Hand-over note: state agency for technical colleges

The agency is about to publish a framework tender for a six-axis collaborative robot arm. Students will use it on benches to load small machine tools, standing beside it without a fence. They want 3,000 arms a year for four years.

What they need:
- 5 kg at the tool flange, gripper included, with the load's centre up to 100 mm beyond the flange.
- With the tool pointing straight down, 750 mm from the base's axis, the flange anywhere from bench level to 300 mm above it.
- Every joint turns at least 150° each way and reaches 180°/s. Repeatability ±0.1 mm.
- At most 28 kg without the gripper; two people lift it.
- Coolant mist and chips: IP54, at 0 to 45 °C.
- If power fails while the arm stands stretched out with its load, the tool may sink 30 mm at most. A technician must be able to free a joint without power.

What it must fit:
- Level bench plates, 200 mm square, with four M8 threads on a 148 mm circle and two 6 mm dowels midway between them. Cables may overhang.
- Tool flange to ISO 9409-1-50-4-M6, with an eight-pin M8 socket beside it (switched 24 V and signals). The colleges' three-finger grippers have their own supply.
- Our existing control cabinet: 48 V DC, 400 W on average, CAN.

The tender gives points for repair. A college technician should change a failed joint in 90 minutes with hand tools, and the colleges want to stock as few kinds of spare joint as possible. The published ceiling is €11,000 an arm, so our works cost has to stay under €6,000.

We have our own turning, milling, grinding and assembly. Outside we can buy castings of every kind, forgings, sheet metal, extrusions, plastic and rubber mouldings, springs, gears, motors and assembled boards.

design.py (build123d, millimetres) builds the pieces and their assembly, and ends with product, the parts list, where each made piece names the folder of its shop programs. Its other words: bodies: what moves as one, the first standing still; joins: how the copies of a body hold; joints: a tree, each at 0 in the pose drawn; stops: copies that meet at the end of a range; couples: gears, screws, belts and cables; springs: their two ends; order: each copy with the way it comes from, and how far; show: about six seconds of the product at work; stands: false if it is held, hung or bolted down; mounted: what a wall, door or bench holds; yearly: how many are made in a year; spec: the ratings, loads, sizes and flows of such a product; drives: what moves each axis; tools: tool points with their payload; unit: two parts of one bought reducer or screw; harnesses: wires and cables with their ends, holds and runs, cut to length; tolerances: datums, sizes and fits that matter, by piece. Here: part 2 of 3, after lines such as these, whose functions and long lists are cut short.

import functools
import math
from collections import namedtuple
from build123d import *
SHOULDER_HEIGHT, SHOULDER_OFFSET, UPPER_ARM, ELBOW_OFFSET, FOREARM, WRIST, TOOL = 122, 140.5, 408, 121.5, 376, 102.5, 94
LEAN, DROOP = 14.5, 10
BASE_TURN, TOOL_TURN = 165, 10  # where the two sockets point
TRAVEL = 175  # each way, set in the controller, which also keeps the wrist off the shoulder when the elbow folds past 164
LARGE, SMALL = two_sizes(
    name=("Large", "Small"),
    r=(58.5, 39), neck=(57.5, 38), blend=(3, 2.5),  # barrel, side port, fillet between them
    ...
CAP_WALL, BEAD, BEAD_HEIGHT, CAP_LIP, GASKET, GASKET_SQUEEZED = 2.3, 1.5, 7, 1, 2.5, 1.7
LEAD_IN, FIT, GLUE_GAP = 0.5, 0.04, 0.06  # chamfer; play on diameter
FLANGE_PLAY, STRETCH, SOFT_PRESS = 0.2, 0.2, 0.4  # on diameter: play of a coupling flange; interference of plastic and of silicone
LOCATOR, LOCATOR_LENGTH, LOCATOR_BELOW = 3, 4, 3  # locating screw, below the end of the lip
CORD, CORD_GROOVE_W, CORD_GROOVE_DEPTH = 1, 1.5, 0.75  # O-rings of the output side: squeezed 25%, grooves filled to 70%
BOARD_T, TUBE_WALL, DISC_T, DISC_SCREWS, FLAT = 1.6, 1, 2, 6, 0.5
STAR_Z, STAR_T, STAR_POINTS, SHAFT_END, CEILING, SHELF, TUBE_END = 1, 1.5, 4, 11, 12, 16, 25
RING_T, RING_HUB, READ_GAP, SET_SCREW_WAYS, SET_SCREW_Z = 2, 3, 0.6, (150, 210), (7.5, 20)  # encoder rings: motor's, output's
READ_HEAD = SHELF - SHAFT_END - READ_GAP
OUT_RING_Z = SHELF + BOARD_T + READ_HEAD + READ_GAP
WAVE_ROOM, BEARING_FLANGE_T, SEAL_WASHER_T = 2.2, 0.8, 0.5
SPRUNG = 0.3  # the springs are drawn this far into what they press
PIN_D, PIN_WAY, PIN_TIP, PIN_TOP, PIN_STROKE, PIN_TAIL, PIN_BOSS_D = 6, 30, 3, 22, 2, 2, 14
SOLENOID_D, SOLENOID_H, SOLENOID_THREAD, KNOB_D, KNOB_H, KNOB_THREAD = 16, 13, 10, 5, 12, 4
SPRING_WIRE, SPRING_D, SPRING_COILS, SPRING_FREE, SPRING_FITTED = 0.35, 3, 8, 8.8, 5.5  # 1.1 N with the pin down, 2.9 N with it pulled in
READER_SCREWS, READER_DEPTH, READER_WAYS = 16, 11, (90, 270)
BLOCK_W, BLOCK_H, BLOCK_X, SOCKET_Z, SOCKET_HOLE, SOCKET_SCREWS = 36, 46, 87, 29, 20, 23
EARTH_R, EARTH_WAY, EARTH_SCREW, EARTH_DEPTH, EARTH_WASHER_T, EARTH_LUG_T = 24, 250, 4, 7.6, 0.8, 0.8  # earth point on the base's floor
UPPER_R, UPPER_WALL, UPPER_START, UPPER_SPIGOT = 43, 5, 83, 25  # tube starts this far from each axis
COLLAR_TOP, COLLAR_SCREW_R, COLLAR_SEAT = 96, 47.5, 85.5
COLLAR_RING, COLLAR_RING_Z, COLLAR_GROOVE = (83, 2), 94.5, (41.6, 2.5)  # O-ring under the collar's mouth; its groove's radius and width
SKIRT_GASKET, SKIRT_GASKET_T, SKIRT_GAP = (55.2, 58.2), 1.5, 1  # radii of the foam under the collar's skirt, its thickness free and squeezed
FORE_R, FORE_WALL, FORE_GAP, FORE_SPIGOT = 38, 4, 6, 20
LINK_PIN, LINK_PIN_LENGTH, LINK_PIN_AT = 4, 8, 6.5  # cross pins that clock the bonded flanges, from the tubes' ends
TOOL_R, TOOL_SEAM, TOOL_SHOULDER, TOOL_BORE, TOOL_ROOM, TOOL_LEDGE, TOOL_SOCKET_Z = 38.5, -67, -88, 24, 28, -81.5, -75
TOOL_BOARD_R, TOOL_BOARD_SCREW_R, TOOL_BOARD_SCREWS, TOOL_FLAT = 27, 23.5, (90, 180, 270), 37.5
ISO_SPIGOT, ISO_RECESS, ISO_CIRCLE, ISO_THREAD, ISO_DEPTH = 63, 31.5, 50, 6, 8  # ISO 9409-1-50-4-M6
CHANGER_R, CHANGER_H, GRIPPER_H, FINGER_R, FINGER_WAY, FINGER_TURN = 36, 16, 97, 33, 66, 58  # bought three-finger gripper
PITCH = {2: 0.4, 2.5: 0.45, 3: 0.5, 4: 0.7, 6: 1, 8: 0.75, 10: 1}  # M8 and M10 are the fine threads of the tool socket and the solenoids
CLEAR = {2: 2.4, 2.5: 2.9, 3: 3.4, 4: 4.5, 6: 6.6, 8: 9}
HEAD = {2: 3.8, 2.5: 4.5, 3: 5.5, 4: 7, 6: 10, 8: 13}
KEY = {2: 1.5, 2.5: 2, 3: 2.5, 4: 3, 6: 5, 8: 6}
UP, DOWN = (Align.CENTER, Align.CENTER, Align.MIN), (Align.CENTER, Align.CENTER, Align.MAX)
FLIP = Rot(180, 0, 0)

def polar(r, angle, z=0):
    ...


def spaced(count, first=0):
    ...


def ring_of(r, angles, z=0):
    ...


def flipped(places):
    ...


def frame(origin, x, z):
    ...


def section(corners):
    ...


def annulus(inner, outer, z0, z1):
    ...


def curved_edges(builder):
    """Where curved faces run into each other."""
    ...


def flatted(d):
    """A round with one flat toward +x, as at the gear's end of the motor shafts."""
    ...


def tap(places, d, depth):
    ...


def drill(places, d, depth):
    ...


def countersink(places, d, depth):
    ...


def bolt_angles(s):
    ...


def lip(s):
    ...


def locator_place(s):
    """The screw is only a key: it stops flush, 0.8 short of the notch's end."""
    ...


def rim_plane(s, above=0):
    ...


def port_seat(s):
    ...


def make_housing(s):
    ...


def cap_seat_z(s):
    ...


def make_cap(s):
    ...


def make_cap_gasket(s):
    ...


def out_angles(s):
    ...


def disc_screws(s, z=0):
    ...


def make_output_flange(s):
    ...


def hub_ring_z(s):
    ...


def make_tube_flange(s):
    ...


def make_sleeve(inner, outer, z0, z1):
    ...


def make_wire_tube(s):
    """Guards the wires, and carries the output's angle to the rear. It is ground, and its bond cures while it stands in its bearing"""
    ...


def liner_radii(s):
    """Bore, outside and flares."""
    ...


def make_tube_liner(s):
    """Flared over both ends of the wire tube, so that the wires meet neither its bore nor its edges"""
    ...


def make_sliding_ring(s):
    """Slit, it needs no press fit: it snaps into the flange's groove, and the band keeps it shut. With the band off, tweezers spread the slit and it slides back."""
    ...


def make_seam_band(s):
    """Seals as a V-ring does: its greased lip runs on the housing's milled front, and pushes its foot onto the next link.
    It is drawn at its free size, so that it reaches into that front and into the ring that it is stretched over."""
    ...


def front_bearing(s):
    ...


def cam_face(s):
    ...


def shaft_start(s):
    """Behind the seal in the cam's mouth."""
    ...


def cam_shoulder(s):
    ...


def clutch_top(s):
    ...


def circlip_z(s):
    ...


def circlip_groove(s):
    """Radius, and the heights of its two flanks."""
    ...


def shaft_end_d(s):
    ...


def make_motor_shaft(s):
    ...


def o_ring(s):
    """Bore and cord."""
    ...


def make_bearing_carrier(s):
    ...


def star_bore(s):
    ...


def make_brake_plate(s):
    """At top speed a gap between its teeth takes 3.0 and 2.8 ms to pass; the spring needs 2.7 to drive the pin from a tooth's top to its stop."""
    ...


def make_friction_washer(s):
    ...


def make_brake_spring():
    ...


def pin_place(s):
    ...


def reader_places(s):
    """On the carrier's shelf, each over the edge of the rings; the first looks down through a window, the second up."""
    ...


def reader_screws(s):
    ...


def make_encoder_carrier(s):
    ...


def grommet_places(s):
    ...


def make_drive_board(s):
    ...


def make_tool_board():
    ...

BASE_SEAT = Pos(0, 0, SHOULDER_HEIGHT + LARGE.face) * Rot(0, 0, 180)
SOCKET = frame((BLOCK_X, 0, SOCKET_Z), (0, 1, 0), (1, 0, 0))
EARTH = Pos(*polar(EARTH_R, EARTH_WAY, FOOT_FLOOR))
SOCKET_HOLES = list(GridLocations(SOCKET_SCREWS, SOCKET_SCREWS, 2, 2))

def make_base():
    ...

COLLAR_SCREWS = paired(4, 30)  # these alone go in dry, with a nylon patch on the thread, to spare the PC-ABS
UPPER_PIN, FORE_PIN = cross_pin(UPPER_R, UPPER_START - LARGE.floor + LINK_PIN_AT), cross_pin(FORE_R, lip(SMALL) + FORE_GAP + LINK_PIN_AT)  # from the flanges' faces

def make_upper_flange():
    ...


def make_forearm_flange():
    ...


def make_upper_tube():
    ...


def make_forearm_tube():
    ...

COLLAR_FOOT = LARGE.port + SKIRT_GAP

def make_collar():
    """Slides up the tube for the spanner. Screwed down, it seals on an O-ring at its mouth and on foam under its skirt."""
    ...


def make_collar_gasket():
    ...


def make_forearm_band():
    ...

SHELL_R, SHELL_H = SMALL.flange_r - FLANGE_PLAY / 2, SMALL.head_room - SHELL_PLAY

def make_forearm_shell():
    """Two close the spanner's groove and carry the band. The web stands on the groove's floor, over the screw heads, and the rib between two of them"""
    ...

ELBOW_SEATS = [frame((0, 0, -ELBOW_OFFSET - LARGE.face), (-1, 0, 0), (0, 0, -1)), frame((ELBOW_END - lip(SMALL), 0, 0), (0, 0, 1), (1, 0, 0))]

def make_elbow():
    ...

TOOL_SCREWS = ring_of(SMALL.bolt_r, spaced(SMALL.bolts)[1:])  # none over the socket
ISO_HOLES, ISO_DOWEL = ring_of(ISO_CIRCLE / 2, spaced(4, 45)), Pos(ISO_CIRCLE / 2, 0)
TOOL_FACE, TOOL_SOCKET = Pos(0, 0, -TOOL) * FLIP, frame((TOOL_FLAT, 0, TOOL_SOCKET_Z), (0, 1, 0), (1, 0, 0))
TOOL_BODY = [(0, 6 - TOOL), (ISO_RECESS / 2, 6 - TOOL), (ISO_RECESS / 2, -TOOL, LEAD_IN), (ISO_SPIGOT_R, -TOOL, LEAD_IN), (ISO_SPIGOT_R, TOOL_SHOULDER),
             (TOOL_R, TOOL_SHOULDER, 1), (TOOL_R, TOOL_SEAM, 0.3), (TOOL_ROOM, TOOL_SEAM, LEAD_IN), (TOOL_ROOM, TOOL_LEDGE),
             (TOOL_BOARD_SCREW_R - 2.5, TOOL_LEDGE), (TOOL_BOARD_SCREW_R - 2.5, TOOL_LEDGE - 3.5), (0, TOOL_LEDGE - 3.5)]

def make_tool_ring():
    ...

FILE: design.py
def make_tool_body():
    with BuildPart() as body:
        revolve(section(TOOL_BODY))
        tap([TOOL_FACE * place for place in ISO_HOLES], ISO_THREAD, ISO_DEPTH)
        drill([TOOL_FACE * ISO_DOWEL], 6, 7)
        tap([Pos(0, 0, TOOL_SEAM) * place for place in TOOL_SCREWS], 2.5, 7)
        tap(ring_of(TOOL_BOARD_SCREW_R, TOOL_BOARD_SCREWS, TOOL_LEDGE), 2, 5.2)
        drill([TOOL_SOCKET * Pos(0, 0, 2)], 12, 2)
        drill([TOOL_SOCKET], 8, TOOL_FLAT - TOOL_ROOM + 1)
    return body.part


# ---- Bought parts
def make_cap_screw(d, length):
    with BuildPart() as screw:
        revolve(section([(0, -length), (d / 2, -length, 0.12 * d), (d / 2, 0), (HEAD[d] / 2, 0), (HEAD[d] / 2, d, 0.1 * d), (0, d)]))
        with BuildSketch(Plane.XY.offset(d)):
            RegularPolygon(KEY[d] / 2, 6, major_radius=False)
        extrude(amount=-0.55 * d, mode=Mode.SUBTRACT)
    return screw.part


def make_countersunk_screw(d, length):
    with BuildPart() as screw:
        revolve(section([(0, -length), (d / 2, -length, 0.1 * d), (d / 2, -0.62 * d), (1.12 * d, 0), (0, 0)]))
        with BuildSketch():
            RegularPolygon(0.32 * d, 6, major_radius=False)
        extrude(amount=-0.44 * d, mode=Mode.SUBTRACT)
    return screw.part


def make_coupling_screw(s):
    """Hexagon head over a captive hardened washer, which bridges the keyhole's slot."""
    (washer_d, washer_t), d = s.bolt_washer, s.bolt
    with BuildPart() as screw:
        with BuildSketch(Plane.XY.offset(washer_t)):
            RegularPolygon(HEAD[d] / 2, 6, major_radius=False)
        extrude(amount={3: 2, 4: 2.8}[d])
        tip = washer_t - s.bolt_length
        revolve(section([(0, tip), (d / 2, tip, 0.12 * d), (d / 2, 0), (washer_d / 2, 0), (washer_d / 2, washer_t), (0, washer_t)]))
    return screw.part


def make_set_screw(d, length):
    with BuildPart() as screw:
        revolve(section([(0, -length), (d / 2, -length, 0.12 * d), (d / 2, 0), (0, 0)]))
        with BuildSketch():
            RegularPolygon({2: 0.45, 3: 0.75}[d], 6, major_radius=False)
        extrude(amount=-d / 2, mode=Mode.SUBTRACT)
    return screw.part


def make_link_pin():
    r = LINK_PIN / 2 + 0.005  # m6
    with BuildPart() as pin:
        revolve(section([(0, 0), (r, 0, 0.4), (r, LINK_PIN_LENGTH, 0.4), (0, LINK_PIN_LENGTH)]))
    return pin.part


POST_STUD, POST_THREAD = 8, 9


def make_post(d, length):
    with BuildPart() as post:
        with BuildSketch():
            RegularPolygon(HEAD[d] / 2, 6, major_radius=False, rotation=30)
        extrude(amount=length)
        Cylinder(d / 2, POST_STUD + 2 * (d - 3), align=DOWN)
        drill([Pos(0, 0, length)], d, POST_THREAD + 2 * (d - 3))
    return post.part


def ball_track(size, gap=0):
    d, outside, width = size
    r = d / 2 + max(0.16 * (outside - d), 1.1)
    return [(r + gap, 0), (r + gap, width / 2 - 1), (r - 0.6 + gap / 8, width / 2), (r + gap, width / 2 + 1), (r + gap, width)]


def make_bearing_inner(size):
    d, _, width = size
    with BuildPart() as ring:
        revolve(section([(d / 2, 0, 0.3), *ball_track(size), (d / 2, width, 0.3)]))
    return ring.part


def make_bearing_outer(size, flange=None):
    _, outside, width = size
    under = width - BEARING_FLANGE_T
    top = [(flange / 2, width), (flange / 2, under), (outside / 2, under)] if flange else [(outside / 2, width, 0.3)]
    with BuildPart() as ring:
        revolve(section([*ball_track(size, 0.25), *top, (outside / 2, 0, 0.3)]))
    return ring.part


def make_wave_washer(s):
    """One strip wound to three nested turns of three waves. It outweighs the wave generator's thrust, 165 and 50 N at peak torque."""
    turns, width, strip = 3, 2.5, s.wave[0]
    r, pitch = s.bearing[1] / 2 - 0.2 - width / 2, strip + 0.03
    rise = WAVE_ROOM + SPRUNG - strip - (turns - 1) * pitch
    with BuildPart() as spring:
        for turn in range(turns):
            for angle in spaced(24):
                z = strip / 2 - SPRUNG + turn * pitch + rise * (1 + math.sin(math.radians(3 * angle))) / 2
                with BuildSketch(Plane(polar(r, angle, z), x_dir=polar(1, angle), z_dir=polar(1, angle + 90))):
                    Rectangle(width, strip)
        loft(ruled=True)
    return spring.part


def make_clutch_spring(s):
    """A disc spring near the top of its curve, so that wear and the stack's tolerances hardly change its force."""
    inner, (sheet, _, fitted, _) = star_bore(s) / 2 + 0.1, s.disc
    with BuildPart() as spring:
        revolve(section([(inner, fitted - sheet), (s.washer_r, -SPRUNG), (s.washer_r, sheet - SPRUNG), (inner, fitted)]))
    return spring.part


def make_circlip(s):
    bore, thickness = s.circlip
    with BuildPart() as clip:
        with BuildSketch():
            Circle(0.63 * bore)
            with Locations((0.5 * bore + 2, 0)), GridLocations(0, 4.6, 1, 2):
                Circle(1.7)
                Circle(0.85, mode=Mode.SUBTRACT)
            Circle(bore / 2, mode=Mode.SUBTRACT)
            Rectangle(bore, 1.4, align=(Align.MIN, Align.CENTER), mode=Mode.SUBTRACT)
        extrude(amount=thickness)
    return clip.part


def make_earth_washer():
    """Its teeth bite into the bare floor, under the earth wire's lug."""
    with BuildPart() as washer:
        with BuildSketch():
            Circle(EARTH_SCREW)
            Circle(EARTH_SCREW / 2 + 0.15, mode=Mode.SUBTRACT)
            with PolarLocations(EARTH_SCREW, 8):
                Rectangle(1.8, 1.2, mode=Mode.SUBTRACT)
        extrude(amount=EARTH_WASHER_T)
    return washer.part


def make_sealing_washer(d):
    return make_sleeve(d / 2, HEAD[d] / 2, 0, SEAL_WASHER_T)


def make_shaft_seal(size):
    shaft, seat, width = size[0] / 2, size[1] / 2, size[2]
    case = seat - min(0.9, (seat - shaft) / 3)
    with BuildPart() as seal:
        revolve(section([(shaft - 0.1, 0.4), (shaft + 0.7, 0.4), (shaft + 1.2, width - 1), (case, width - 1), (case, 0),
                         (seat + STRETCH / 2, 0), (seat + STRETCH / 2, width, 0.3), (shaft + 0.5, width)]))
    return seal.part


def make_o_ring(bore, cord):
    with BuildPart() as ring:
        Torus((bore + cord) / 2, cord / 2)
    return ring.part


def roller_track(s, r):
    """The crossed rollers' vee, from the front to the back."""
    middle = (s.gear_ring + s.gear_back - 3) / 2
    return [(r, middle - 2), (r + 2, middle), (r, middle + 2)]


def make_flexspline(s):
    """The thin cup, its brim, and the crossed roller bearing's outer ring."""
    brim, mouth = s.gear_back - 2.4, s.gear_out + 1
    with BuildPart() as fixed:
        revolve(section([(s.race_r, s.gear_ring), *roller_track(s, s.race_r), (s.race_r, brim), (s.flex_r, brim), (s.flex_r, mouth),
                         (s.flex_r - 0.4, mouth), (s.flex_r - 0.4, brim + 0.5), (s.hat_r, brim + 0.5), (s.hat_r, s.gear_back, 0.3),
                         (s.gear_r, s.gear_back, LEAD_IN), (s.gear_r, s.gear_ring, 0.2)]))
        drill(ring_of(s.gear_bolt_r, spaced(s.gear_bolts), s.gear_back), CLEAR[s.bolt], s.gear_back - s.gear_ring)
    return fixed.part


def make_circular_spline(s):
    """The toothed ring with the crossed roller bearing's inner ring."""
    race, teeth, end = s.race_r - 0.03, s.gear_out + s.cam + 2, s.gear_back - 3
    with BuildPart() as output:
        revolve(section([(s.flex_r + 0.05, s.gear_out), (s.spline_r - 0.01, s.gear_out, LEAD_IN), (s.spline_r - 0.01, s.gear_ring - 1), (race, s.gear_ring - 1),
                         *roller_track(s, race), (race, end), (s.flex_r + 1, end), (s.flex_r + 1, teeth), (s.flex_r + 0.05, teeth)]))
        drill(ring_of(s.out_r, out_angles(s), s.gear_out + s.out_screw), s.bolt, s.out_screw)
    return output.part


def make_wave_generator(s):
    """The seal in its mouth runs on the ground wire tube, and keeps the gear's grease out of the hollow shaft."""
    start, hub, rim = cam_face(s), s.bearing[0] / 2 + 2.5, s.flex_r - 0.45
    with BuildPart() as cam:
        revolve(section([(0, start), (rim, start, LEAD_IN), (rim, start + s.cam), (hub, start + s.cam), (hub, cam_shoulder(s)), (0, cam_shoulder(s))]))
        extrude(Pos(0, 0, start) * flatted(shaft_end_d(s)), cam_shoulder(s) - start, mode=Mode.SUBTRACT)
        drill([Pos(0, 0, shaft_start(s))], s.tube_seal[1], s.tube_seal[2])
    return cam.part


def make_stator(s):
    (z0, z1), r, bore = s.stack, s.stator_r - FIT / 2, s.air_gap_r + 0.25
    with BuildPart() as stator:
        revolve(section(annulus(bore, r, z0, z1)))
        with BuildSketch(Plane.XY.offset(z0 - s.winding)):  # twelve coils
            Circle(r - 2)
            Circle(bore + 1.5, mode=Mode.SUBTRACT)
            with PolarLocations(0, 6, s.motor_way + 15, 180):
                Rectangle(2 * r, 1, mode=Mode.SUBTRACT)
        extrude(amount=z1 - z0 + 2 * s.winding)
    return stator.part


def make_rotor(s):
    with BuildPart() as rotor:
        revolve(section([(s.rotor_bore / 2, s.stack[0], 0.3), (s.air_gap_r - 0.25, s.stack[0]), (s.air_gap_r - 0.25, s.stack[1]), (s.rotor_bore / 2, s.stack[1])]))
    return rotor.part


def set_screws(s, output):
    """On the hub of the motor's or of the output's encoder ring."""
    hub = (s.tube_d if output else shaft_end_d(s)) / 2 + RING_HUB
    return [Rot(0, 0, angle) * frame((hub, 0, s.deck + SET_SCREW_Z[output]), (0, 0, 1), (1, 0, 0)) for angle in SET_SCREW_WAYS]


def make_motor_encoder_ring(s):
    bore, z0, z1 = shaft_end_d(s) / 2, circlip_groove(s)[2], s.deck + SHAFT_END
    with BuildPart() as ring:
        revolve(section([(bore, z0, 0.3), (bore + RING_HUB, z0), (bore + RING_HUB, z1 - RING_T), (s.ring_r, z1 - RING_T), (s.ring_r, z1), (bore, z1)]))
        drill(set_screws(s, False), 2, RING_HUB + 1)
    return ring.part


def tube_bearing_z(s):
    return s.deck + SHELF + BEARING_FLANGE_T - s.tube_bearing[2]


def make_output_encoder_ring(s):
    """Its hub stands on the inner ring of the tube's bearing, which sets the gap to the read head and keeps the bearing's flange on the shelf."""
    bore, z0, z1 = s.tube_d / 2, tube_bearing_z(s) + s.tube_bearing[2], s.deck + OUT_RING_Z
    with BuildPart() as ring:
        revolve(section([(bore, z0, 0.3), (bore + 1, z0), (bore + 1, z0 + 1), (bore + RING_HUB, z0 + 1), (bore + RING_HUB, z1),
                         (s.ring_r, z1), (s.ring_r, z1 + RING_T), (bore, z1 + RING_T)]))
        drill(set_screws(s, True), 2, RING_HUB + 1)
    return ring.part


def make_encoder_reader():
    with BuildPart() as reader:
        with BuildSketch():
            with Locations((READER_DEPTH / 2 - 2.5, 0)):
                RectangleRounded(READER_DEPTH, READER_SCREWS + 5, 2)
        extrude(amount=BOARD_T)
        Box(4, 7, READ_HEAD, align=DOWN)
        drill([Pos(3, side * READER_SCREWS / 2, BOARD_T) for side in (-1, 1)], 2.2, BOARD_T)
    return reader.part


KNOB_Z = SHELF + SOLENOID_H + PIN_STROKE  # as pulled in


def make_solenoid():
    """Its threaded nose guides the pin to within 0.5 of the brake plate; the spring sits in a pocket of the pole."""
    bore, pocket, tail, top = PIN_D / 2 + 0.03, SPRING_D / 2 + 0.1, PIN_TAIL / 2 + 0.1, SHELF + SOLENOID_H
    with BuildPart() as body:
        revolve(section([(bore, PIN_TIP), (SOLENOID_THREAD / 2, PIN_TIP, 0.5), (SOLENOID_THREAD / 2, SHELF), (SOLENOID_D / 2, SHELF), (SOLENOID_D / 2, top, 0.5),
                         (tail, top), (tail, PIN_TOP + SPRING_FITTED), (pocket, PIN_TOP + SPRING_FITTED), (pocket, PIN_TOP), (bore, PIN_TOP)]))
    return body.part


def make_brake_pin():
    end = KNOB_Z + KNOB_THREAD
    with BuildPart() as pin:
        revolve(section([(0, PIN_TIP), (PIN_D / 2, PIN_TIP, 0.2), (PIN_D / 2, PIN_TOP), (PIN_TAIL / 2, PIN_TOP), (PIN_TAIL / 2, end, 0.2), (0, end)]))
    return pin.part


def make_release_knob():
    """The pin's lower stop. It stands through the board: with the cap off, a pull on it frees the joint without power."""
    with BuildPart() as knob:
        revolve(section([(PIN_TAIL / 2, 0), (KNOB_D / 2, 0), (KNOB_D / 2, KNOB_H, 0.4), (0, KNOB_H), (0, KNOB_THREAD + 1), (PIN_TAIL / 2, KNOB_THREAD + 1)]))
    return knob.part


def make_wire_bush(s):
    bore, shank = s.bundle / 2, liner_radii(s)[0] + SOFT_PRESS / 2
    with BuildPart() as bush:
        revolve(section([(bore, -2), (shank + 1.5, -2, 0.5), (shank + 1.5, 0), (shank, 0), (shank, 5, 0.5), (bore, 5)]))
    return bush.part


def make_grommet(s):
    bore, waist = s.bundle / 2, s.grommet_hole / 2
    with BuildPart() as grommet:
        revolve(section([(bore, -1), (waist, -1), (waist + 0.5, 0), (waist, 0), (waist, BOARD_T), (waist + 1, BOARD_T), (waist + 1, BOARD_T + 1, 0.4), (bore, BOARD_T + 1)]))
    return grommet.part


def make_base_socket():
    with BuildPart() as socket:
        with BuildSketch():
            RectangleRounded(SOCKET_SCREWS + 8, SOCKET_SCREWS + 8, 4)
        extrude(amount=2.5)
        revolve(section([(0, -10), (SOCKET_HOLE / 2 - 0.2, -10, 0.5), (SOCKET_HOLE / 2 - 0.2, 0), (12, 0), (12, 16), (9, 16), (9, 6), (0, 6)]))
        drill([Pos(0, 0, 2.5) * hole for hole in SOCKET_HOLES], CLEAR[3], 2.5)
    return socket.part


def make_base_plug():
    with BuildPart() as plug:
        revolve(section([(0, 7), (8.95, 7), (8.95, 16), (12, 16), (12, 7), (14, 7, 0.5), (14, 20, 1), (11, 20), (9.5, 38), (9.5, 52, 2), (0, 52)]))
        with PolarLocations(14.2, 30):  # knurl of the coupling nut
            Cylinder(0.7, 17, align=UP, mode=Mode.SUBTRACT)
        with BuildSketch(Plane.XY.offset(39)):
            RegularPolygon(11, 6, major_radius=False)
        extrude(amount=8)
    return plug.part


def make_tool_socket():
    with BuildPart() as socket:
        revolve(section([(0, -9), (4, -9, 0.4), (4, 0), (5, 0), (5, 2), (4, 2), (4, 9), (0, 9)]))
    return socket.part


def make_socket_cap():
    with BuildPart() as cap:
        revolve(section([(4, 2.5), (5, 2.5), (5, 13, 0.8), (0, 13), (0, 9), (4, 9)]))
        with PolarLocations(5.1, 20):
            Cylinder(0.4, 13, align=UP, mode=Mode.SUBTRACT)
    return cap.part


HAND_CABLE, CABLE_CLIP, HOLDER_SPAN = 6.5, frame((0, 43, CHANGER_H / 2), (0, 1, 0), (1, 0, 0)), 90
HOLDER_SCREWS = [Rot(0, 0, 90 + side * 30) * frame((CHANGER_R + 2, 0, CHANGER_H / 2), (0, 0, 1), (1, 0, 0)) for side in (-1, 1)]


def make_tool_changer():
    with BuildPart() as changer:
        revolve(section([(0, -3), (ISO_RECESS / 2 - 0.02, -3, 0.5), (ISO_RECESS / 2 - 0.02, 0), (CHANGER_R, 0, 1), (CHANGER_R, CHANGER_H, 1), (17, CHANGER_H), (17, 6), (0, 6)]))
        drill([Pos(0, 0, CHANGER_H) * hole for hole in ISO_HOLES], CLEAR[ISO_THREAD], CHANGER_H)
        drill([Pos(0, 0, CHANGER_H) * hole for hole in ISO_HOLES], 11, CHANGER_H - 6)
        drill([ISO_DOWEL * FLIP], 6 + FIT, 6)
        drill(HOLDER_SCREWS, 2, 6)
        with BuildSketch(Plane.YZ.offset(CHANGER_R - 2)):  # release button
            with Locations((0, CHANGER_H / 2)):
                SlotOverall(16, 7)
        extrude(amount=4.5)
    return changer.part


def make_cable_holder():
    with BuildPart() as holder:
        revolve(section(annulus(CHANGER_R, CHANGER_R + 2, 3, CHANGER_H - 3)).rotate(Axis.Z, 90 - HOLDER_SPAN / 2), revolution_arc=HOLDER_SPAN)
        with Locations(CABLE_CLIP):
            Box(12, 10, 12)
            Cylinder(HAND_CABLE / 2, 12, mode=Mode.SUBTRACT)
        countersink(HOLDER_SCREWS, 2, 3)
    return holder.part


def make_dowel():
    with BuildPart() as dowel:
        revolve(section([(0, -7), (3.005, -7, 0.5), (3.005, 5, 0.5), (0, 5)]))
    return dowel.part


def make_gripper():
    body_r, lobe_r, cover = 40, 19, 5
    with BuildPart() as lobe:
        with Locations((0, 0, GRIPPER_H - cover)):
            Cylinder(lobe_r, 27, align=DOWN, rotation=(0, 0, 180))
        fillet(lobe.edges().sort_by(Axis.Z)[0], 18)
    with BuildPart() as gripper:
        with BuildSketch(Plane.XZ):
            with BuildLine():
                flare = TangentArc((35, 25), (body_r, GRIPPER_H - cover), tangent=(0, 1))
                Polyline(flare @ 1, (0, GRIPPER_H - cover), (0, -8), (16, -8), (17, -7), (17, 0), (34, 0), (35, 1), flare @ 0)
            make_face()
        revolve()
        with PolarLocations(FINGER_R, 3, FINGER_WAY):
            add(lobe.part)
        fillet(curved_edges(gripper), 5)
        end = gripper.faces().sort_by(Axis.Z)[-1]
        extrude(end, cover)
        fillet(gripper.edges().group_by(Axis.Z)[-1], 3)
        with BuildSketch(Plane.XY.offset(GRIPPER_H - cover + 0.5)):  # seam of the end cover
            Circle(FINGER_R + lobe_r + 1)
            Circle(body_r - 0.6, mode=Mode.SUBTRACT)
            with PolarLocations(FINGER_R, 3, FINGER_WAY):
                Circle(lobe_r - 0.6, mode=Mode.SUBTRACT)
        extrude(amount=0.8, mode=Mode.SUBTRACT)
        drill(ring_of(FINGER_R, spaced(3, FINGER_WAY), GRIPPER_H), 12.06, 12)
    return gripper.part


FINGERTIP = Pos(32, 0, 26)


def make_finger():
    knee, root = FINGERTIP.position - (0, 0, 5), Vector(5, 0, 5)
    with BuildPart() as finger:
        revolve(section([(0, -12), (6, -12), (6, 0.2), (10, 0.2), (10, 6, 1), (0, 6)]))
        with BuildLine(Plane.XZ) as arm:
            FilletPolyline((root.X, root.Z), (knee.X, knee.Z), (knee.X, FINGERTIP.position.Z), radius=6)
        with BuildSketch(Plane(root, z_dir=knee - root)):
            Circle(4.5)
        sweep(path=arm.line)
        with Locations(FINGERTIP):
            Cylinder(3, 20, align=UP)
    return finger.part


def make_fingertip():
    with BuildPart() as tip:
        revolve(section([(3 - SOFT_PRESS / 2, 0), (6.75, 0), (6.75, 26, 1.5), (0, 26), (0, 20), (3 - SOFT_PRESS / 2, 20)]))
    return tip.part


# ---- Where everything stands
ALONG_UPPER, ALONG_FORE = Vector(0, 0, 1).rotate(Axis.Y, LEAN), Vector(-1, 0, 0).rotate(Axis.Y, -DROOP)
P1 = Vector(0, 0, SHOULDER_HEIGHT)
P2 = P1 + (0, -SHOULDER_OFFSET, 0)
P3 = P2 + ALONG_UPPER * UPPER_ARM
PE = P3 + (0, ELBOW_OFFSET, 0)
P4 = PE + ALONG_FORE * FOREARM
P5 = P4 + (0, -WRIST, 0)
P6 = P5 + (-WRIST, 0, 0)
SIZE = dict(zip(range(1, 7), 3 * [LARGE] + 3 * [SMALL]))
MODULE = {1: frame(P1, (0, -1, 0), (0, 0, 1)), 2: frame(P2, ALONG_UPPER, (0, -1, 0)), 3: frame(P3, -ALONG_UPPER, (0, -1, 0)),
          4: frame(P4, -ALONG_FORE, (0, 1, 0)), 5: frame(P5, (0, 1, 0), (1, 0, 0)), 6: frame(P6, (1, 0, 0), (0, 0, 1))}
BASE, ELBOW, TOOL_END = Rot(0, 0, BASE_TURN), frame(PE, ALONG_FORE, (0, 1, 0)), MODULE[6] * Rot(0, 0, TOOL_TURN)
PORT = {k: MODULE[k] * port_seat(s) for k, s in SIZE.items()}
# The ten couplings from the base outward, five of each size, and those that take the six output flanges
SEATS = {LARGE: [BASE * BASE_SEAT, PORT[1], PORT[2], PORT[3], ELBOW * ELBOW_SEATS[0]],
         SMALL: [ELBOW * ELBOW_SEATS[1], PORT[4], PORT[5], PORT[6], TOOL_END * Pos(0, 0, SMALL.face)]}
OUTPUT = {k: SEATS[s][seat] * Pos(0, 0, -s.face) for (k, s), seat in zip(SIZE.items(), (0, 1, 4, 2, 3, 4))}
LINK_SEATS = {LARGE: (2, 3), SMALL: (0, 1)}  # the couplings that take the tubes' flanges
LINK_PINS = [SEATS[s][n] * pin for s, pin in ((LARGE, UPPER_PIN), (SMALL, FORE_PIN)) for n in LINK_SEATS[s]]
SHELLS = [SEATS[SMALL][n] * Rot(0, 0, angle) * Pos(0, 0, SMALL.link_t + SHELL_H) * FLIP for n in LINK_SEATS[SMALL] for angle in spaced(2)]
COLLARS = [PORT[k] * Pos(0, 0, -LARGE.floor) for k in (2, 3)]
BRAKES = [MODULE[k] * pin_place(s) for k, s in SIZE.items()]
GRIPPER = TOOL_END * TOOL_FACE * Pos(0, 0, CHANGER_H)
FINGERS = [GRIPPER * Rot(0, 0, angle) * Pos(FINGER_R, 0, GRIPPER_H) * Rot(0, 0, FINGER_TURN) for angle in spaced(3, FINGER_WAY)]


def copies(frames, s, piece, places=(Pos(),)):
    """The piece at these places in each of the three modules of its size."""
    return [frames[k] * place * piece for k in SIZE if SIZE[k] is s for place in places]


def at_z(*heights):
    return [Pos(0, 0, z) for z in heights]


def each(places, piece):
    return [place * piece for place in places]


def post_places(s, z):
    return [Rot(0, 0, angle) * Pos(s.post_r, 0, z) for angle in s.posts]


def coupling_screws(s):
    return each([seat * Rot(0, 0, angle) * Pos(s.bolt_r, 0, s.link_t if n in LINK_SEATS[s] else s.flange_t) * Rot(0, 0, 30)
                 for n, seat in enumerate(SEATS[s]) for angle in bolt_angles(s)], make_coupling_screw(s))


def readers(s):
    down, up = reader_places(s)
    return [down, up * Pos(0, 0, BOARD_T) * FLIP]


if __name__ == "__main__":
    assembly = Compound(children=[
        BASE * make_base(),  # Base-1
        BASE * SOCKET * make_base_socket(),  # Base socket-1
        BASE * SOCKET * make_base_plug(),  # Base plug-1
        *each([BASE * SOCKET * Pos(0, 0, 2.5) * hole for hole in SOCKET_HOLES], make_cap_screw(3, 8)),  # Socket screw
        BASE * EARTH * make_earth_washer(),  # Earth washer-1
        BASE * EARTH * Pos(0, 0, EARTH_WASHER_T + EARTH_LUG_T) * make_cap_screw(EARTH_SCREW, 8),  # Earth screw-1
        *copies(MODULE, LARGE, make_housing(LARGE)),  # Large housing
        *copies(MODULE, LARGE, make_cap(LARGE)),  # Large cap
        *copies(MODULE, LARGE, make_cap_gasket(LARGE), [rim_plane(LARGE, GASKET_SQUEEZED - GASKET).location]),  # Large cap gasket
        *copies(MODULE, LARGE, make_cap_screw(LARGE.bolt, 8), ring_of(LARGE.post_r, LARGE.posts, cap_seat_z(LARGE) + SEAL_WASHER_T)),  # Large cap screw
        *copies(MODULE, LARGE, make_sealing_washer(LARGE.bolt), ring_of(LARGE.post_r, LARGE.posts, cap_seat_z(LARGE))),  # Large sealing washer
        *copies(MODULE, LARGE, make_stator(LARGE)),  # Large stator
        *copies(MODULE, LARGE, make_rotor(LARGE)),  # Large rotor
        *copies(MODULE, LARGE, make_motor_shaft(LARGE)),  # Large motor shaft
        *copies(MODULE, LARGE, make_bearing_inner(LARGE.bearing), at_z(front_bearing(LARGE), LARGE.rear_bearing)),  # Large bearing inner
        *copies(MODULE, LARGE, make_bearing_outer(LARGE.bearing), at_z(front_bearing(LARGE), LARGE.rear_bearing)),  # Large bearing outer
        *copies(MODULE, LARGE, make_wave_washer(LARGE), at_z(LARGE.rear_bearing + LARGE.bearing[2])),  # Large wave washer
        *copies(MODULE, LARGE, make_bearing_carrier(LARGE)),  # Large bearing carrier
        *copies(MODULE, LARGE, make_shaft_seal(LARGE.seal), at_z(LARGE.gear_back - 1.5)),  # Large shaft seal
        *copies(MODULE, LARGE, make_o_ring(*o_ring(LARGE)), at_z(LARGE.gear_back + 0.4 * o_ring(LARGE)[1])),  # Large O-ring
        *copies(MODULE, LARGE, make_flexspline(LARGE)),  # Large flexspline
        *copies(MODULE, LARGE, make_wave_generator(LARGE)),  # Large wave generator
        *copies(MODULE, LARGE, make_cap_screw(LARGE.bolt, LARGE.gear_screw), flipped(ring_of(LARGE.gear_bolt_r, spaced(LARGE.gear_bolts), LARGE.gear_ring))),  # Large gear screw
        *copies(OUTPUT, LARGE, make_circular_spline(LARGE)),  # Large circular spline
        *copies(OUTPUT, LARGE, make_output_flange(LARGE)),  # Large output flange
        *copies(OUTPUT, LARGE, make_cap_screw(LARGE.bolt, LARGE.out_screw), flipped(ring_of(LARGE.out_r, out_angles(LARGE), LARGE.face + LARGE.bolt + 0.2))),  # Large output screw
        *copies(OUTPUT, LARGE, make_tube_flange(LARGE)),  # Large tube flange
        *copies(OUTPUT, LARGE, make_countersunk_screw(2, 5), flipped(disc_screws(LARGE, LARGE.face))),  # Large tube screw
        *copies(OUTPUT, LARGE, make_wire_tube(LARGE)),  # Large wire tube
        *copies(OUTPUT, LARGE, make_tube_liner(LARGE)),  # Large tube liner
        *copies(OUTPUT, LARGE, make_wire_bush(LARGE), at_z(LARGE.face)),  # Large wire bush
        *copies(OUTPUT, LARGE, make_sliding_ring(LARGE)),  # Large sliding ring
        *copies(OUTPUT, LARGE, make_seam_band(LARGE)),  # Large seam band
        *copies(MODULE, LARGE, make_output_encoder_ring(LARGE)),  # Large output encoder ring
        *copies(MODULE, LARGE, make_brake_plate(LARGE), at_z(LARGE.deck + STAR_Z)),  # Large brake plate
        *copies(MODULE, LARGE, make_friction_washer(LARGE), at_z(LARGE.deck, LARGE.deck + STAR_Z + STAR_T)),  # Large friction washer
        *copies(MODULE, LARGE, make_clutch_spring(LARGE), at_z(clutch_top(LARGE))),  # Large clutch spring
        *copies(MODULE, LARGE, make_circlip(LARGE), at_z(circlip_z(LARGE))),  # Large circlip
        *copies(MODULE, LARGE, make_shaft_seal(LARGE.tube_seal), at_z(cam_face(LARGE))),  # Large tube seal
        *copies(OUTPUT, LARGE, make_o_ring(LARGE.face_ring, CORD), at_z(LARGE.gear_out - CORD_GROOVE_DEPTH / 2)),  # Large face O-ring
        *copies(OUTPUT, LARGE, make_o_ring(LARGE.hub_ring, CORD), at_z(hub_ring_z(LARGE))),  # Large hub O-ring
        *copies(MODULE, LARGE, make_motor_encoder_ring(LARGE)),  # Large motor encoder ring
        *copies(MODULE, LARGE, make_encoder_carrier(LARGE)),  # Large encoder carrier
        *copies(OUTPUT, LARGE, make_bearing_inner(LARGE.tube_bearing), at_z(tube_bearing_z(LARGE))),  # Large tube bearing inner
        *copies(MODULE, LARGE, make_bearing_outer(LARGE.tube_bearing, LARGE.bearing_flange), at_z(tube_bearing_z(LARGE))),  # Large tube bearing outer
        *copies(MODULE, LARGE, make_post(LARGE.bolt, LARGE.lower_post), post_places(LARGE, LARGE.board - LARGE.lower_post)),  # Large lower post
        *copies(MODULE, LARGE, make_post(LARGE.bolt, LARGE.upper_post), post_places(LARGE, LARGE.board + BOARD_T)),  # Large upper post
        *copies(MODULE, LARGE, make_drive_board(LARGE), at_z(LARGE.board)),  # Large drive board
        *copies(MODULE, LARGE, make_grommet(LARGE), [Pos(0, 0, LARGE.board) * place for place in grommet_places(LARGE)]),  # Large grommet
        *coupling_screws(LARGE),  # Large coupling screw
        *copies(MODULE, SMALL, make_housing(SMALL)),  # Small housing
        *copies(MODULE, SMALL, make_cap(SMALL)),  # Small cap
        *copies(MODULE, SMALL, make_cap_gasket(SMALL), [rim_plane(SMALL, GASKET_SQUEEZED - GASKET).location]),  # Small cap gasket
        *copies(MODULE, SMALL, make_cap_screw(SMALL.bolt, 8), ring_of(SMALL.post_r, SMALL.posts, cap_seat_z(SMALL) + SEAL_WASHER_T)),  # Small cap screw
        *copies(MODULE, SMALL, make_sealing_washer(SMALL.bolt), ring_of(SMALL.post_r, SMALL.posts, cap_seat_z(SMALL))),  # Small sealing washer
        *copies(MODULE, SMALL, make_stator(SMALL)),  # Small stator
        *copies(MODULE, SMALL, make_rotor(SMALL)),  # Small rotor
        *copies(MODULE, SMALL, make_motor_shaft(SMALL)),  # Small motor shaft
        *copies(MODULE, SMALL, make_bearing_inner(SMALL.bearing), at_z(front_bearing(SMALL), SMALL.rear_bearing)),  # Small bearing inner

        *copies(MODULE, SMALL, make_bearing_outer(SMALL.bearing), at_z(front_bearing(SMALL), SMALL.rear_bearing)),  # Small bearing outer
        *copies(MODULE, SMALL, make_wave_washer(SMALL), at_z(SMALL.rear_bearing + SMALL.bearing[2])),  # Small wave washer
        *copies(MODULE, SMALL, make_bearing_carrier(SMALL)),  # Small bearing carrier
        *copies(MODULE, SMALL, make_shaft_seal(SMALL.seal), at_z(SMALL.gear_back - 1.5)),  # Small shaft seal
        *copies(MODULE, SMALL, make_o_ring(*o_ring(SMALL)), at_z(SMALL.gear_back + 0.4 * o_ring(SMALL)[1])),  # Small O-ring
        *copies(MODULE, SMALL, make_flexspline(SMALL)),  # Small flexspline
        *copies(MODULE, SMALL, make_wave_generator(SMALL)),  # Small wave generator
        *copies(MODULE, SMALL, make_cap_screw(SMALL.bolt, SMALL.gear_screw), flipped(ring_of(SMALL.gear_bolt_r, spaced(SMALL.gear_bolts), SMALL.gear_ring))),  # Small gear screw
        *copies(OUTPUT, SMALL, make_circular_spline(SMALL)),  # Small circular spline
        *copies(OUTPUT, SMALL, make_output_flange(SMALL)),  # Small output flange
        *copies(OUTPUT, SMALL, make_cap_screw(SMALL.bolt, SMALL.out_screw), flipped(ring_of(SMALL.out_r, out_angles(SMALL), SMALL.face + SMALL.bolt + 0.2))),  # Small output screw
        *copies(OUTPUT, SMALL, make_tube_flange(SMALL)),  # Small tube flange
        *copies(OUTPUT, SMALL, make_countersunk_screw(2, 5), flipped(disc_screws(SMALL, SMALL.face))),  # Small tube screw
        *copies(OUTPUT, SMALL, make_wire_tube(SMALL)),  # Small wire tube
        *copies(OUTPUT, SMALL, make_tube_liner(SMALL)),  # Small tube liner
        *copies(OUTPUT, SMALL, make_wire_bush(SMALL), at_z(SMALL.face)),  # Small wire bush
        *copies(OUTPUT, SMALL, make_sliding_ring(SMALL)),  # Small sliding ring
        *copies(OUTPUT, SMALL, make_seam_band(SMALL)),  # Small seam band
        *copies(MODULE, SMALL, make_output_encoder_ring(SMALL)),  # Small output encoder ring
        *copies(MODULE, SMALL, make_brake_plate(SMALL), at_z(SMALL.deck + STAR_Z)),  # Small brake plate
        *copies(MODULE, SMALL, make_friction_washer(SMALL), at_z(SMALL.deck, SMALL.deck + STAR_Z + STAR_T)),  # Small friction washer
        *copies(MODULE, SMALL, make_clutch_spring(SMALL), at_z(clutch_top(SMALL))),  # Small clutch spring
        *copies(MODULE, SMALL, make_circlip(SMALL), at_z(circlip_z(SMALL))),  # Small circlip
        *copies(MODULE, SMALL, make_shaft_seal(SMALL.tube_seal), at_z(cam_face(SMALL))),  # Small tube seal
        *copies(OUTPUT, SMALL, make_o_ring(SMALL.face_ring, CORD), at_z(SMALL.gear_out - CORD_GROOVE_DEPTH / 2)),  # Small face O-ring
        *copies(OUTPUT, SMALL, make_o_ring(SMALL.hub_ring, CORD), at_z(hub_ring_z(SMALL))),  # Small hub O-ring
        *copies(MODULE, SMALL, make_motor_encoder_ring(SMALL)),  # Small motor encoder ring
        *copies(MODULE, SMALL, make_encoder_carrier(SMALL)),  # Small encoder carrier
        *copies(OUTPUT, SMALL, make_bearing_inner(SMALL.tube_bearing), at_z(tube_bearing_z(SMALL))),  # Small tube bearing inner
        *copies(MODULE, SMALL, make_bearing_outer(SMALL.tube_bearing, SMALL.bearing_flange), at_z(tube_bearing_z(SMALL))),  # Small tube bearing outer
        *copies(MODULE, SMALL, make_post(SMALL.bolt, SMALL.lower_post), post_places(SMALL, SMALL.board - SMALL.lower_post)),  # Small lower post
        *copies(MODULE, SMALL, make_post(SMALL.bolt, SMALL.upper_post), post_places(SMALL, SMALL.board + BOARD_T)),  # Small upper post
        *copies(MODULE, SMALL, make_drive_board(SMALL), at_z(SMALL.board)),  # Small drive board
        *copies(MODULE, SMALL, make_grommet(SMALL), [Pos(0, 0, SMALL.board) * place for place in grommet_places(SMALL)]),  # Small grommet
        *coupling_screws(SMALL),  # Small coupling screw
        *each([seat * locator_place(s) for s in SEATS for seat in SEATS[s]], make_set_screw(LOCATOR, LOCATOR_LENGTH)),  # Locating screw
        *each([MODULE[k] * place for k, s in SIZE.items() for output in (False, True) for place in set_screws(s, output)], make_set_screw(2, RING_HUB)),  # Encoder set screw
        *each([MODULE[k] * place for k, s in SIZE.items() for place in readers(s)], make_encoder_reader()),  # Encoder reader
        *each([MODULE[k] * place * Pos(0, 0, BOARD_T) for k, s in SIZE.items() for place in reader_screws(s)], make_cap_screw(2, 4)),  # Reader screw
        *each(BRAKES, make_solenoid()),  # Solenoid
        *each(BRAKES, make_brake_pin()),  # Brake pin
        *each([brake * Pos(0, 0, KNOB_Z) for brake in BRAKES], make_release_knob()),  # Release knob
        *each([brake * Pos(0, 0, PIN_TOP) for brake in BRAKES], make_brake_spring()),  # Brake spring
        COLLARS[0] * Pos(0, 0, UPPER_START) * make_upper_tube(),  # Upper tube-1
        *each([PORT[2], PORT[3]], make_upper_flange()),  # Upper flange
        *each(COLLARS, make_collar()),  # Collar
        *each([collar * Pos(0, 0, COLLAR_RING_Z) for collar in COLLARS], make_o_ring(*COLLAR_RING)),  # Collar O-ring
        *each([collar * Pos(0, 0, COLLAR_FOOT - SKIRT_GASKET_T) for collar in COLLARS], make_collar_gasket()),  # Collar gasket
        *each([collar * place for collar in COLLARS for place in ring_of(COLLAR_SCREW_R, COLLAR_SCREWS, COLLAR_SEAT)], make_sealing_washer(2)),  # Collar washer
        *each([collar * place for collar in COLLARS for place in ring_of(COLLAR_SCREW_R, COLLAR_SCREWS, COLLAR_SEAT + SEAL_WASHER_T)], make_cap_screw(2, 8)),  # Collar screw
        *each([pin * Pos(0, 0, -LINK_PIN_LENGTH - 0.1) for pin in LINK_PINS], make_link_pin()),  # Link pin
        ELBOW * make_elbow(),  # Elbow-1
        SEATS[SMALL][0] * Pos(0, 0, lip(SMALL) + FORE_GAP) * make_forearm_tube(),  # Forearm tube-1
        *each(SEATS[SMALL][:2], make_forearm_flange()),  # Forearm flange
        *each(SHELLS, make_forearm_shell()),  # Forearm shell
        *each([seat * Pos(0, 0, lip(SMALL) + FORE_GAP / 2) for seat in SEATS[SMALL][:2]], make_forearm_band()),  # Forearm band
        TOOL_END * make_tool_ring(),  # Tool ring-1
        TOOL_END * make_tool_body(),  # Tool body-1
        *each([SEATS[SMALL][4] * place for place in TOOL_SCREWS], make_countersunk_screw(2.5, 12)),  # Tool ring screw
        TOOL_END * Pos(0, 0, TOOL_LEDGE) * make_tool_board(),  # Tool board-1
        *each([TOOL_END * place for place in ring_of(TOOL_BOARD_SCREW_R, TOOL_BOARD_SCREWS, TOOL_LEDGE + BOARD_T)], make_cap_screw(2, 6)),  # Tool board screw
        TOOL_END * TOOL_SOCKET * make_tool_socket(),  # Tool socket-1
        TOOL_END * TOOL_SOCKET * make_socket_cap(),  # Socket cap-1
        TOOL_END * TOOL_FACE * ISO_DOWEL * make_dowel(),  # Tool dowel-1
        TOOL_END * TOOL_FACE * make_tool_changer(),  # Tool changer-1
        TOOL_END * TOOL_FACE * make_cable_holder(),  # Cable holder-1
        *each([TOOL_END * TOOL_FACE * place for place in HOLDER_SCREWS], make_countersunk_screw(2, 5)),  # Holder screw
        *each([TOOL_END * TOOL_FACE * Pos(0, 0, 6) * hole for hole in ISO_HOLES], make_cap_screw(ISO_THREAD, 12)),  # Changer screw
        GRIPPER * make_gripper(),  # Gripper-1
        *each(FINGERS, make_finger()),  # Finger
        *each([finger * FINGERTIP for finger in FINGERS], make_fingertip()),  # Fingertip
    ])


# ---- The product
ORANGE, BLACK, ANODISED = "#e8791e paint", "#1c1c1e paint", "#1c1c1e anodised"
CAST, WROUGHT = "aluminium A380", "aluminium 6061-T6"
LINKS = ["base", "shoulder", "upper arm", "forearm", "wrist 1", "wrist 2", "tool"]
POSE = {1: 270 - BASE_TURN - 180, 2: -LEAN, 3: 90 + LEAN + DROOP, 4: DROOP, 5: 90, 6: TOOL_TURN}
HOUSED_IN = {k: LINKS[k if k < 3 else k - 1] for k in SIZE}  # the first two modules stand on their outputs
DRIVES = {k: LINKS[k - 1 if k < 3 else k] for k in SIZE}


def point(place, *local):
    return [round(v, 4) for v in (place * Pos(*local)).position]


def way(place, *local):
    return [round(v, 6) for v in (place * Pos(*local)).position - place.position]


def made(name, material, finish, **more):
    return {name: {"folder": name.lower().replace(" ", "_"), "material": material, "finish": finish, **more}}


def bought(what, material, finish, grams, **more):
    return {"bought": what, "material": material, "finish": finish, "grams": grams, **more}


def thread(male, d, z0, z1, place=Pos(), pitch=None):
    return {"male": male, "d": d, "pitch": pitch or PITCH[d], "from": point(place, 0, 0, z0), "to": point(place, 0, 0, z1)}


def post(s, length):
    extra = 2 * (s.bolt - 3)
    return bought(f"hexagon spacer M{s.bolt} x {length}, male-female", "steel", "nickel", round(0.023 * s.bolt ** 2 * length),
                  threads=[thread(True, s.bolt, 0, -POST_STUD - extra), thread(False, s.bolt, length, length - POST_THREAD - extra)])


def module_pieces(s):
    pick, n = (lambda large, small: large if s is LARGE else small), s.name
    gear = f"strain wave reducer with crossed roller bearing, hollow, SHG-{pick(25, 14)}-100-2SO, cam bored {shaft_end_d(s)} H6 with a flat and a seal seat"
    motor = f"frameless torque motor {2 * s.stator_r:g} mm, 48 V, 0.13 N m/A, " + pick("2.6 N m lasting, 7 peak", "0.45 N m lasting, 1.2 peak")
    bearing, tube_bearing = f"BEARING {pick(6805, 6802)}", "flanged thin ball bearing F{}-ZZ, {}x{}x{}".format(pick(6702, 6700), *s.tube_bearing)
    return {
        **made(f"{n} housing", CAST, ORANGE), **made(f"{n} cap", CAST, BLACK), **made(f"{n} cap gasket", "foam", "black rubber"),
        **made(f"{n} output flange", "aluminium 7075-T6", ANODISED), **made(f"{n} tube flange", WROUGHT, "aluminium"),
        **made(f"{n} wire tube", "stainless steel 304", "stainless steel"), **made(f"{n} motor shaft", "alloy steel 42CrMo4", "blackened steel"),
        **made(f"{n} bearing carrier", WROUGHT, "aluminium"), **made(f"{n} encoder carrier", CAST, "aluminium"),
        **made(f"{n} brake plate", "spring steel", "blackened steel"), **made(f"{n} tube liner", "PTFE", "white plastic", set=True),
        **made(f"{n} sliding ring", "phenolic laminate", "black plastic"), **made(f"{n} seam band", "rubber NBR", "black rubber"),
        **made(f"{n} drive board", "FR4", "green plastic"), **made(f"{n} friction washer", "phosphor bronze", "bronze"),
        f"{n} flexspline": bought(gear, "steel", "steel", pick(520, 180)),
        f"{n} circular spline": bought(gear, "steel", "steel", pick(620, 190), threads=[
            thread(False, s.bolt, s.gear_out, s.gear_out + s.out_screw, place) for place in ring_of(s.out_r, out_angles(s))]),
        f"{n} wave generator": bought(gear, "steel", "steel", pick(180, 43)),
        f"{n} stator": bought(motor, "steel", "copper", pick(760, 190)),
        f"{n} rotor": bought(motor, "steel", "blackened steel", pick(280, 62)),
        f"{n} bearing inner": {"bought": bearing}, f"{n} bearing outer": {"bought": bearing},
        f"{n} tube bearing inner": bought(tube_bearing, "steel", "steel", pick(1.3, 0.7)),
        f"{n} tube bearing outer": bought(tube_bearing, "steel", "steel", pick(2.3, 1.4)),
        f"{n} wave washer": bought("nested wave spring for {} mm bearings, 3 turns of {} strip, {} free, {} N at {}".format(s.bearing[1], *s.wave, WAVE_ROOM),
                                   "spring steel", "blackened steel", pick(3.2, 1), flexible=True),
        f"{n} clutch spring": bought("disc spring {} x {:g} x {}, {} free, at {}: {} N".format(2 * s.washer_r, star_bore(s) + 0.2, *s.disc),
                                     "spring steel", "blackened steel", pick(5, 0.9), flexible=True),
        f"{n} circlip": bought(f"circlip for a {shaft_end_d(s)} mm shaft, DIN 471", "spring steel", "blackened steel", pick(1.8, 0.6), flexible=True),
        f"{n} tube seal": bought("radial shaft seal {}x{}x{} NBR, springless".format(*s.tube_seal), "rubber NBR", "black rubber", pick(2.5, 0.5)),
        f"{n} face O-ring": {"bought": f"ORING {s.face_ring}x{CORD}"}, f"{n} hub O-ring": {"bought": f"ORING {s.hub_ring}x{CORD}"},
        f"{n} sealing washer": bought(f"nylon sealing washer for M{s.bolt} cap heads", "PA6", "black plastic", 0.02),
        f"{n} shaft seal": bought("radial shaft seal {}x{}x{} NBR".format(*s.seal), "rubber NBR", "black rubber", pick(3, 1)),
        f"{n} O-ring": {"bought": "ORING {}x{}".format(*o_ring(s))},
        f"{n} motor encoder ring": bought(f"magnetic encoder ring {2 * s.ring_r} mm on set screw hub, bore {shaft_end_d(s)}", "steel", "dark grey plastic", pick(20, 10),
                                          threads=[thread(False, 2, 0, -RING_HUB, place) for place in set_screws(s, False)]),
        f"{n} output encoder ring": bought(f"absolute magnetic encoder ring {2 * s.ring_r} mm on set screw hub, 19 bit", "steel", "dark grey plastic", pick(22, 11),
                                           threads=[thread(False, 2, 0, -RING_HUB, place) for place in set_screws(s, True)]),
        f"{n} wire bush": bought(f"slit silicone cable bush, bore {s.bundle}", "silicone", "white plastic", 1),
        f"{n} grommet": bought(f"slit silicone grommet for a {s.grommet_hole} mm hole, bore {s.bundle}", "silicone", "black rubber", 0.3),
        f"{n} lower post": post(s, s.lower_post), f"{n} upper post": post(s, s.upper_post),
        f"{n} cap screw": {"bought": f"ISO4762 M{s.bolt}x8", "finish": "blackened steel"},
        f"{n} gear screw": {"bought": f"ISO4762 M{s.bolt}x{s.gear_screw}", "finish": "blackened steel"},
        f"{n} output screw": {"bought": f"ISO4762 M{s.bolt}x{s.out_screw}", "finish": "blackened steel"},
        f"{n} coupling screw": bought(f"hexagon screw and washer assembly M{s.bolt} x {s.bolt_length}, {pick(10.9, 8.8)}, hardened washer {s.bolt_washer[0]}", "steel", "blackened steel", pick(2.3, 1.1),
                                      threads=[thread(True, s.bolt, 0, s.bolt_washer[1] - s.bolt_length)]),
        f"{n} tube screw": {"bought": "ISO10642 M2x5"},
    }


def run_of(piece, index, count=1):
    """The index-th set (from 0) of count copies."""
    return [f"{piece}-{index * count + n + 1}" for n in range(count)]


def of(k, *pieces):
    """The copies of these pieces in module k."""
    s, names = SIZE[k], []
    counts = {"cap screw": len(s.posts), "sealing washer": len(s.posts), "friction washer": 2,
              "lower post": len(s.posts), "upper post": len(s.posts), "gear screw": s.gear_bolts, "output screw": 2 * s.out_pairs,
              "tube screw": DISC_SCREWS, "bearing inner": 2, "bearing outer": 2, "grommet": 2, "Encoder reader": 2, "Reader screw": 4, "Encoder set screw": 4}
    for piece in pieces:
        shared = piece in ("Encoder reader", "Reader screw", "Encoder set screw", "Solenoid", "Brake pin", "Release knob", "Brake spring")
        names += run_of(piece if shared else f"{s.name} {piece}", k - 1 if shared else (k - 1) % 3, counts.get(piece, 1))
    return names


def seat_screws(s, n):
    return run_of(f"{s.name} coupling screw", n, s.bolts)


def seat_locator(s, n):
    return run_of("Locating screw", n + 5 * (s is SMALL))


def bodies():
    links = {link: [] for link in LINKS}
    links["base"] += ["Base-1"]
    links["upper arm"] += ["Upper tube-1", *[copy for piece in ("Upper flange", "Link pin", "Collar", "Collar O-ring", "Collar gasket") for copy in run_of(piece, 0, 2)],
                           *run_of("Collar screw", 0, 2 * len(COLLAR_SCREWS)), *run_of("Collar washer", 0, 2 * len(COLLAR_SCREWS))]
    links["forearm"] += ["Elbow-1", "Forearm tube-1", *run_of("Forearm flange", 0, 2), *run_of("Forearm band", 0, 2), *run_of("Forearm shell", 0, 4), *run_of("Link pin", 1, 2)]
    links["tool"] += ["Tool ring-1", "Tool body-1", "Tool board-1", "Tool socket-1", "Socket cap-1", "Tool dowel-1", "Tool changer-1", "Gripper-1",
                      *run_of("Tool ring screw", 0, len(TOOL_SCREWS)), *run_of("Tool board screw", 0, 3), *run_of("Changer screw", 0, 4),
                      "Cable holder-1", *run_of("Holder screw", 0, 2)]
    for s, owners in ((LARGE, (0, 1, 2, 2, 3)), (SMALL, (3, 3, 4, 5, 6))):
        for n, owner in enumerate(owners):
            links[LINKS[owner]] += seat_screws(s, n) + seat_locator(s, n)
    for k in SIZE:
        links[HOUSED_IN[k]] += of(k, "housing", "cap", "cap gasket", "cap screw", "sealing washer", "stator", "bearing outer", "wave washer", "bearing carrier", "shaft seal",
                                  "O-ring", "flexspline", "gear screw", "encoder carrier", "tube bearing outer", "lower post", "upper post", "drive board",
                                  "grommet", "Encoder reader", "Reader screw", "Solenoid", "Brake spring")
        links[DRIVES[k]] += of(k, "circular spline", "output flange", "output screw", "tube flange", "tube screw", "wire tube", "wire bush",
                               "sliding ring", "seam band", "output encoder ring", "tube liner", "face O-ring", "hub O-ring", "tube bearing inner") + of(k, "Encoder set screw")[2:]
        links[f"rotor {k}"] = of(k, "motor shaft", "rotor", "bearing inner", "wave generator", "friction washer", "clutch spring", "circlip",
                                 "tube seal", "motor encoder ring") + of(k, "Encoder set screw")[:2]
        links[f"brake plate {k}"] = of(k, "brake plate")
        links[f"brake pin {k}"] = of(k, "Brake pin", "Release knob")
    return links | {f"finger {n}": [f"Finger-{n}", f"Fingertip-{n}"] for n in (1, 2, 3)}


def module_joins(k):
    # Glue is retaining compound, and the backing of the foam. The same compound seals the cam's flat. Threads take medium threadlocker,
    # which also seals those that run through into the gear's grease; these two are not listed
    pairs = [("stator", "housing", "glue"), ("rotor", "motor shaft", "glue"), ("bearing inner", "motor shaft", "press"),
             ("wave generator", "motor shaft", "press"), ("tube seal", "wave generator", "press"), ("shaft seal", "bearing carrier", "press"),
             ("tube bearing outer", "encoder carrier", "press"), ("wire tube", "tube flange", "glue"), ("cap gasket", "cap", "glue"), ("tube liner", "wire tube", "stake"),
             ("wire bush", "tube liner", "press"), ("sliding ring", "output flange", "snap"), ("seam band", "sliding ring", "press"), ("grommet", "drive board", "snap")]
    return [[copy, *of(k, host), how] for piece, host, how in pairs for copy in of(k, piece)]


def module_joints(k):
    axis = {"at": point(MODULE[k], 0, 0, SIZE[k].gear_ring), "axis": way(MODULE[k], 0, 0, 1)}
    return [{"name": f"J{k}", "type": "hinge", "on": LINKS[k - 1], "moves": LINKS[k], **axis, "range": [-TRAVEL - POSE[k], TRAVEL - POSE[k]]},
            {"name": f"J{k} rotor", "type": "hinge", "on": HOUSED_IN[k], "moves": f"rotor {k}", **axis},
            {"name": f"J{k} slip", "type": "hinge", "on": f"rotor {k}", "moves": f"brake plate {k}", **axis,
             "holds_by": [of(k, "friction washer")[1], *of(k, "brake plate")]},
            {"name": f"J{k} brake", "type": "slide", "on": HOUSED_IN[k], "moves": f"brake pin {k}", "at": point(BRAKES[k - 1], 0, 0, SHELF),
             "axis": way(MODULE[k], 0, 0, -1), "range": [0, PIN_STROKE]}]


def put(names, place, travel, local=(0, 0, 1)):
    return {"put": names, "from": way(place, *local), "travel": travel}


def module_steps(k):
    front = lambda names, travel=50: put(names, MODULE[k], travel, (0, 0, -1))
    rear = lambda names, travel=70: put(names, MODULE[k], travel)
    bearings, washers = list(map(list, zip(of(k, "bearing inner"), of(k, "bearing outer")))), of(k, "friction washer")
    clamps = [{"put": [screw], "path": [way(MODULE[k] * place, 0, 0, 14), way(MODULE[k], 0, 0, 50)]}
              for screw, place in zip(of(k, "Encoder set screw"), set_screws(SIZE[k], False) + set_screws(SIZE[k], True))]
    return [
        {"group": f"rotor {k}", "steps": [{"put": of(k, "motor shaft")}, rear(of(k, "rotor")), rear(bearings[1]), front(bearings[0])]},
        {"group": f"front carrier {k}", "steps": [{"put": of(k, "bearing carrier")}, front(of(k, "shaft seal"), 10)]},
        {"group": f"wire tube {k}", "steps": [{"put": of(k, "wire tube")}, rear(of(k, "tube liner"), 130), front(of(k, "tube flange"), 15),
                                              {"put": of(k, "hub O-ring"), "in_place": "opened"}]},
        {"group": f"solenoid {k}", "steps": [{"put": of(k, "Brake pin")}, rear(of(k, "Brake spring"), 20), rear(of(k, "Solenoid"), 40), rear(of(k, "Release knob"), 10)]},
        {"group": f"rear carrier {k}", "steps": [{"put": of(k, "encoder carrier")}, rear(of(k, "tube bearing inner", "tube bearing outer"), 10), rear([f"@solenoid {k}"], 20),
                                                 rear(of(k, "Encoder reader"), 25), rear(of(k, "Reader screw"), 25)]},
        {"group": f"module {k}", "steps": [
            {"put": of(k, "housing")}, front(of(k, "stator"), 90), front(of(k, "wave washer"), 90), front([f"@rotor {k}"], 110),
            front([f"@front carrier {k}"], 60), front(of(k, "O-ring")), front(of(k, "flexspline", "circular spline", "wave generator")),
            front(of(k, "gear screw")), front(of(k, "tube seal")), front(of(k, "face O-ring")),
            front(of(k, "output flange")), front(of(k, "output screw")), front(of(k, "sliding ring")),
            front([f"@wire tube {k}"], 135), front(of(k, "tube screw")),
            rear(washers[:1]), rear(of(k, "brake plate")), rear(washers[1:]), rear(of(k, "clutch spring")), rear(of(k, "circlip")),
            rear(of(k, "motor encoder ring")), *clamps[:2], rear([f"@rear carrier {k}"]), rear(of(k, "lower post")),
            rear(of(k, "output encoder ring")), *clamps[2:], rear(of(k, "drive board")), rear(of(k, "upper post")),
            front(of(k, "wire bush"), 15), rear(of(k, "grommet")[:1], 20)]}]


def screws_in(s, n):
    return put(seat_screws(s, n), SEATS[s][n], 25)


def ready(k, n):
    """Module k with the screws of coupling n standing in its port."""
    *aside, module = module_steps(k)
    return [*aside, {**module, "steps": [*module["steps"], screws_in(SIZE[k], n)]}]


def coupled(group, s, n, brings_flange, band=None):
    """Heads through the eyes, a short twist, the locating screw, and the band stretched over the gap."""
    # The screws stand half a turn loose for the twist. With the ring or collar pushed back, an open-ended torque spanner 4 thick
    # then tightens them through the 5 mm gap (M4 4.2 N m, M3 1.3 N m), while the band waits on the neck; that is no step of its own
    # At a friction of 0.10 the large couplings hold 310 N m and the small ones 68.
    seat, side = SEATS[s][n], 1 if brings_flange else -1
    return [{**put([f"@{group}"], seat, 30, (0, 0, side)), "turn": {"at": point(seat, 0, 0, 0), "axis": way(seat, 0, 0, 1), "angle": -side * s.twist}},
            put(seat_locator(s, n), seat, 12, (1, 0, 0)), *([{"put": band, "in_place": "opened"}] if band else [])]


def forearm_seam(n):
    """The two half shells, and the band over them."""
    return [*[put(run_of("Forearm shell", half), SHELLS[half], 45, (1, 0, 0)) for half in (2 * n, 2 * n + 1)], {"put": run_of("Forearm band", n), "in_place": "opened"}]


def pinned(flange, s):
    """A tube's two flanges, each bonded and pinned while the glue is wet."""
    first = 2 * (s is SMALL)
    return [step for n, seat in enumerate(LINK_SEATS[s])
            for step in (put(run_of(flange, n), SEATS[s][seat], 50, (0, 0, -1)), put(run_of("Link pin", first + n), LINK_PINS[first + n], 15))]


def upper_tube_steps():
    """The collars go on before the flanges, and are pushed up the tube for the pins."""
    pushed_up = {f"{piece}-{n}": way(collar, 0, 0, 40) for n, collar in enumerate(COLLARS, 1) for piece in ("Collar", "Collar gasket")}
    return [{"put": ["Upper tube-1"]}, {"put": run_of("Collar O-ring", 0, 2), "in_place": "opened"},
            *[put(run_of(piece, n), collar, 50, (0, 0, -1)) for n, collar in enumerate(COLLARS) for piece in ("Collar", "Collar gasket")],
            *[{**step, "aside": pushed_up} for step in pinned("Upper flange", LARGE)]]


def port_grommet(k):
    """Closes round the bus cable that has come in through the port."""
    return put(of(k, "grommet")[1:], MODULE[k], 20)


def cap_steps(k):
    return [{"group": f"cap {k}", "steps": [{"put": of(k, "cap")}, put(of(k, "cap gasket"), MODULE[k], 40, (0, 0, -1))]},
            *[put(names, MODULE[k], 65) for names in ([f"@cap {k}"], of(k, "sealing washer"), of(k, "cap screw"))]]
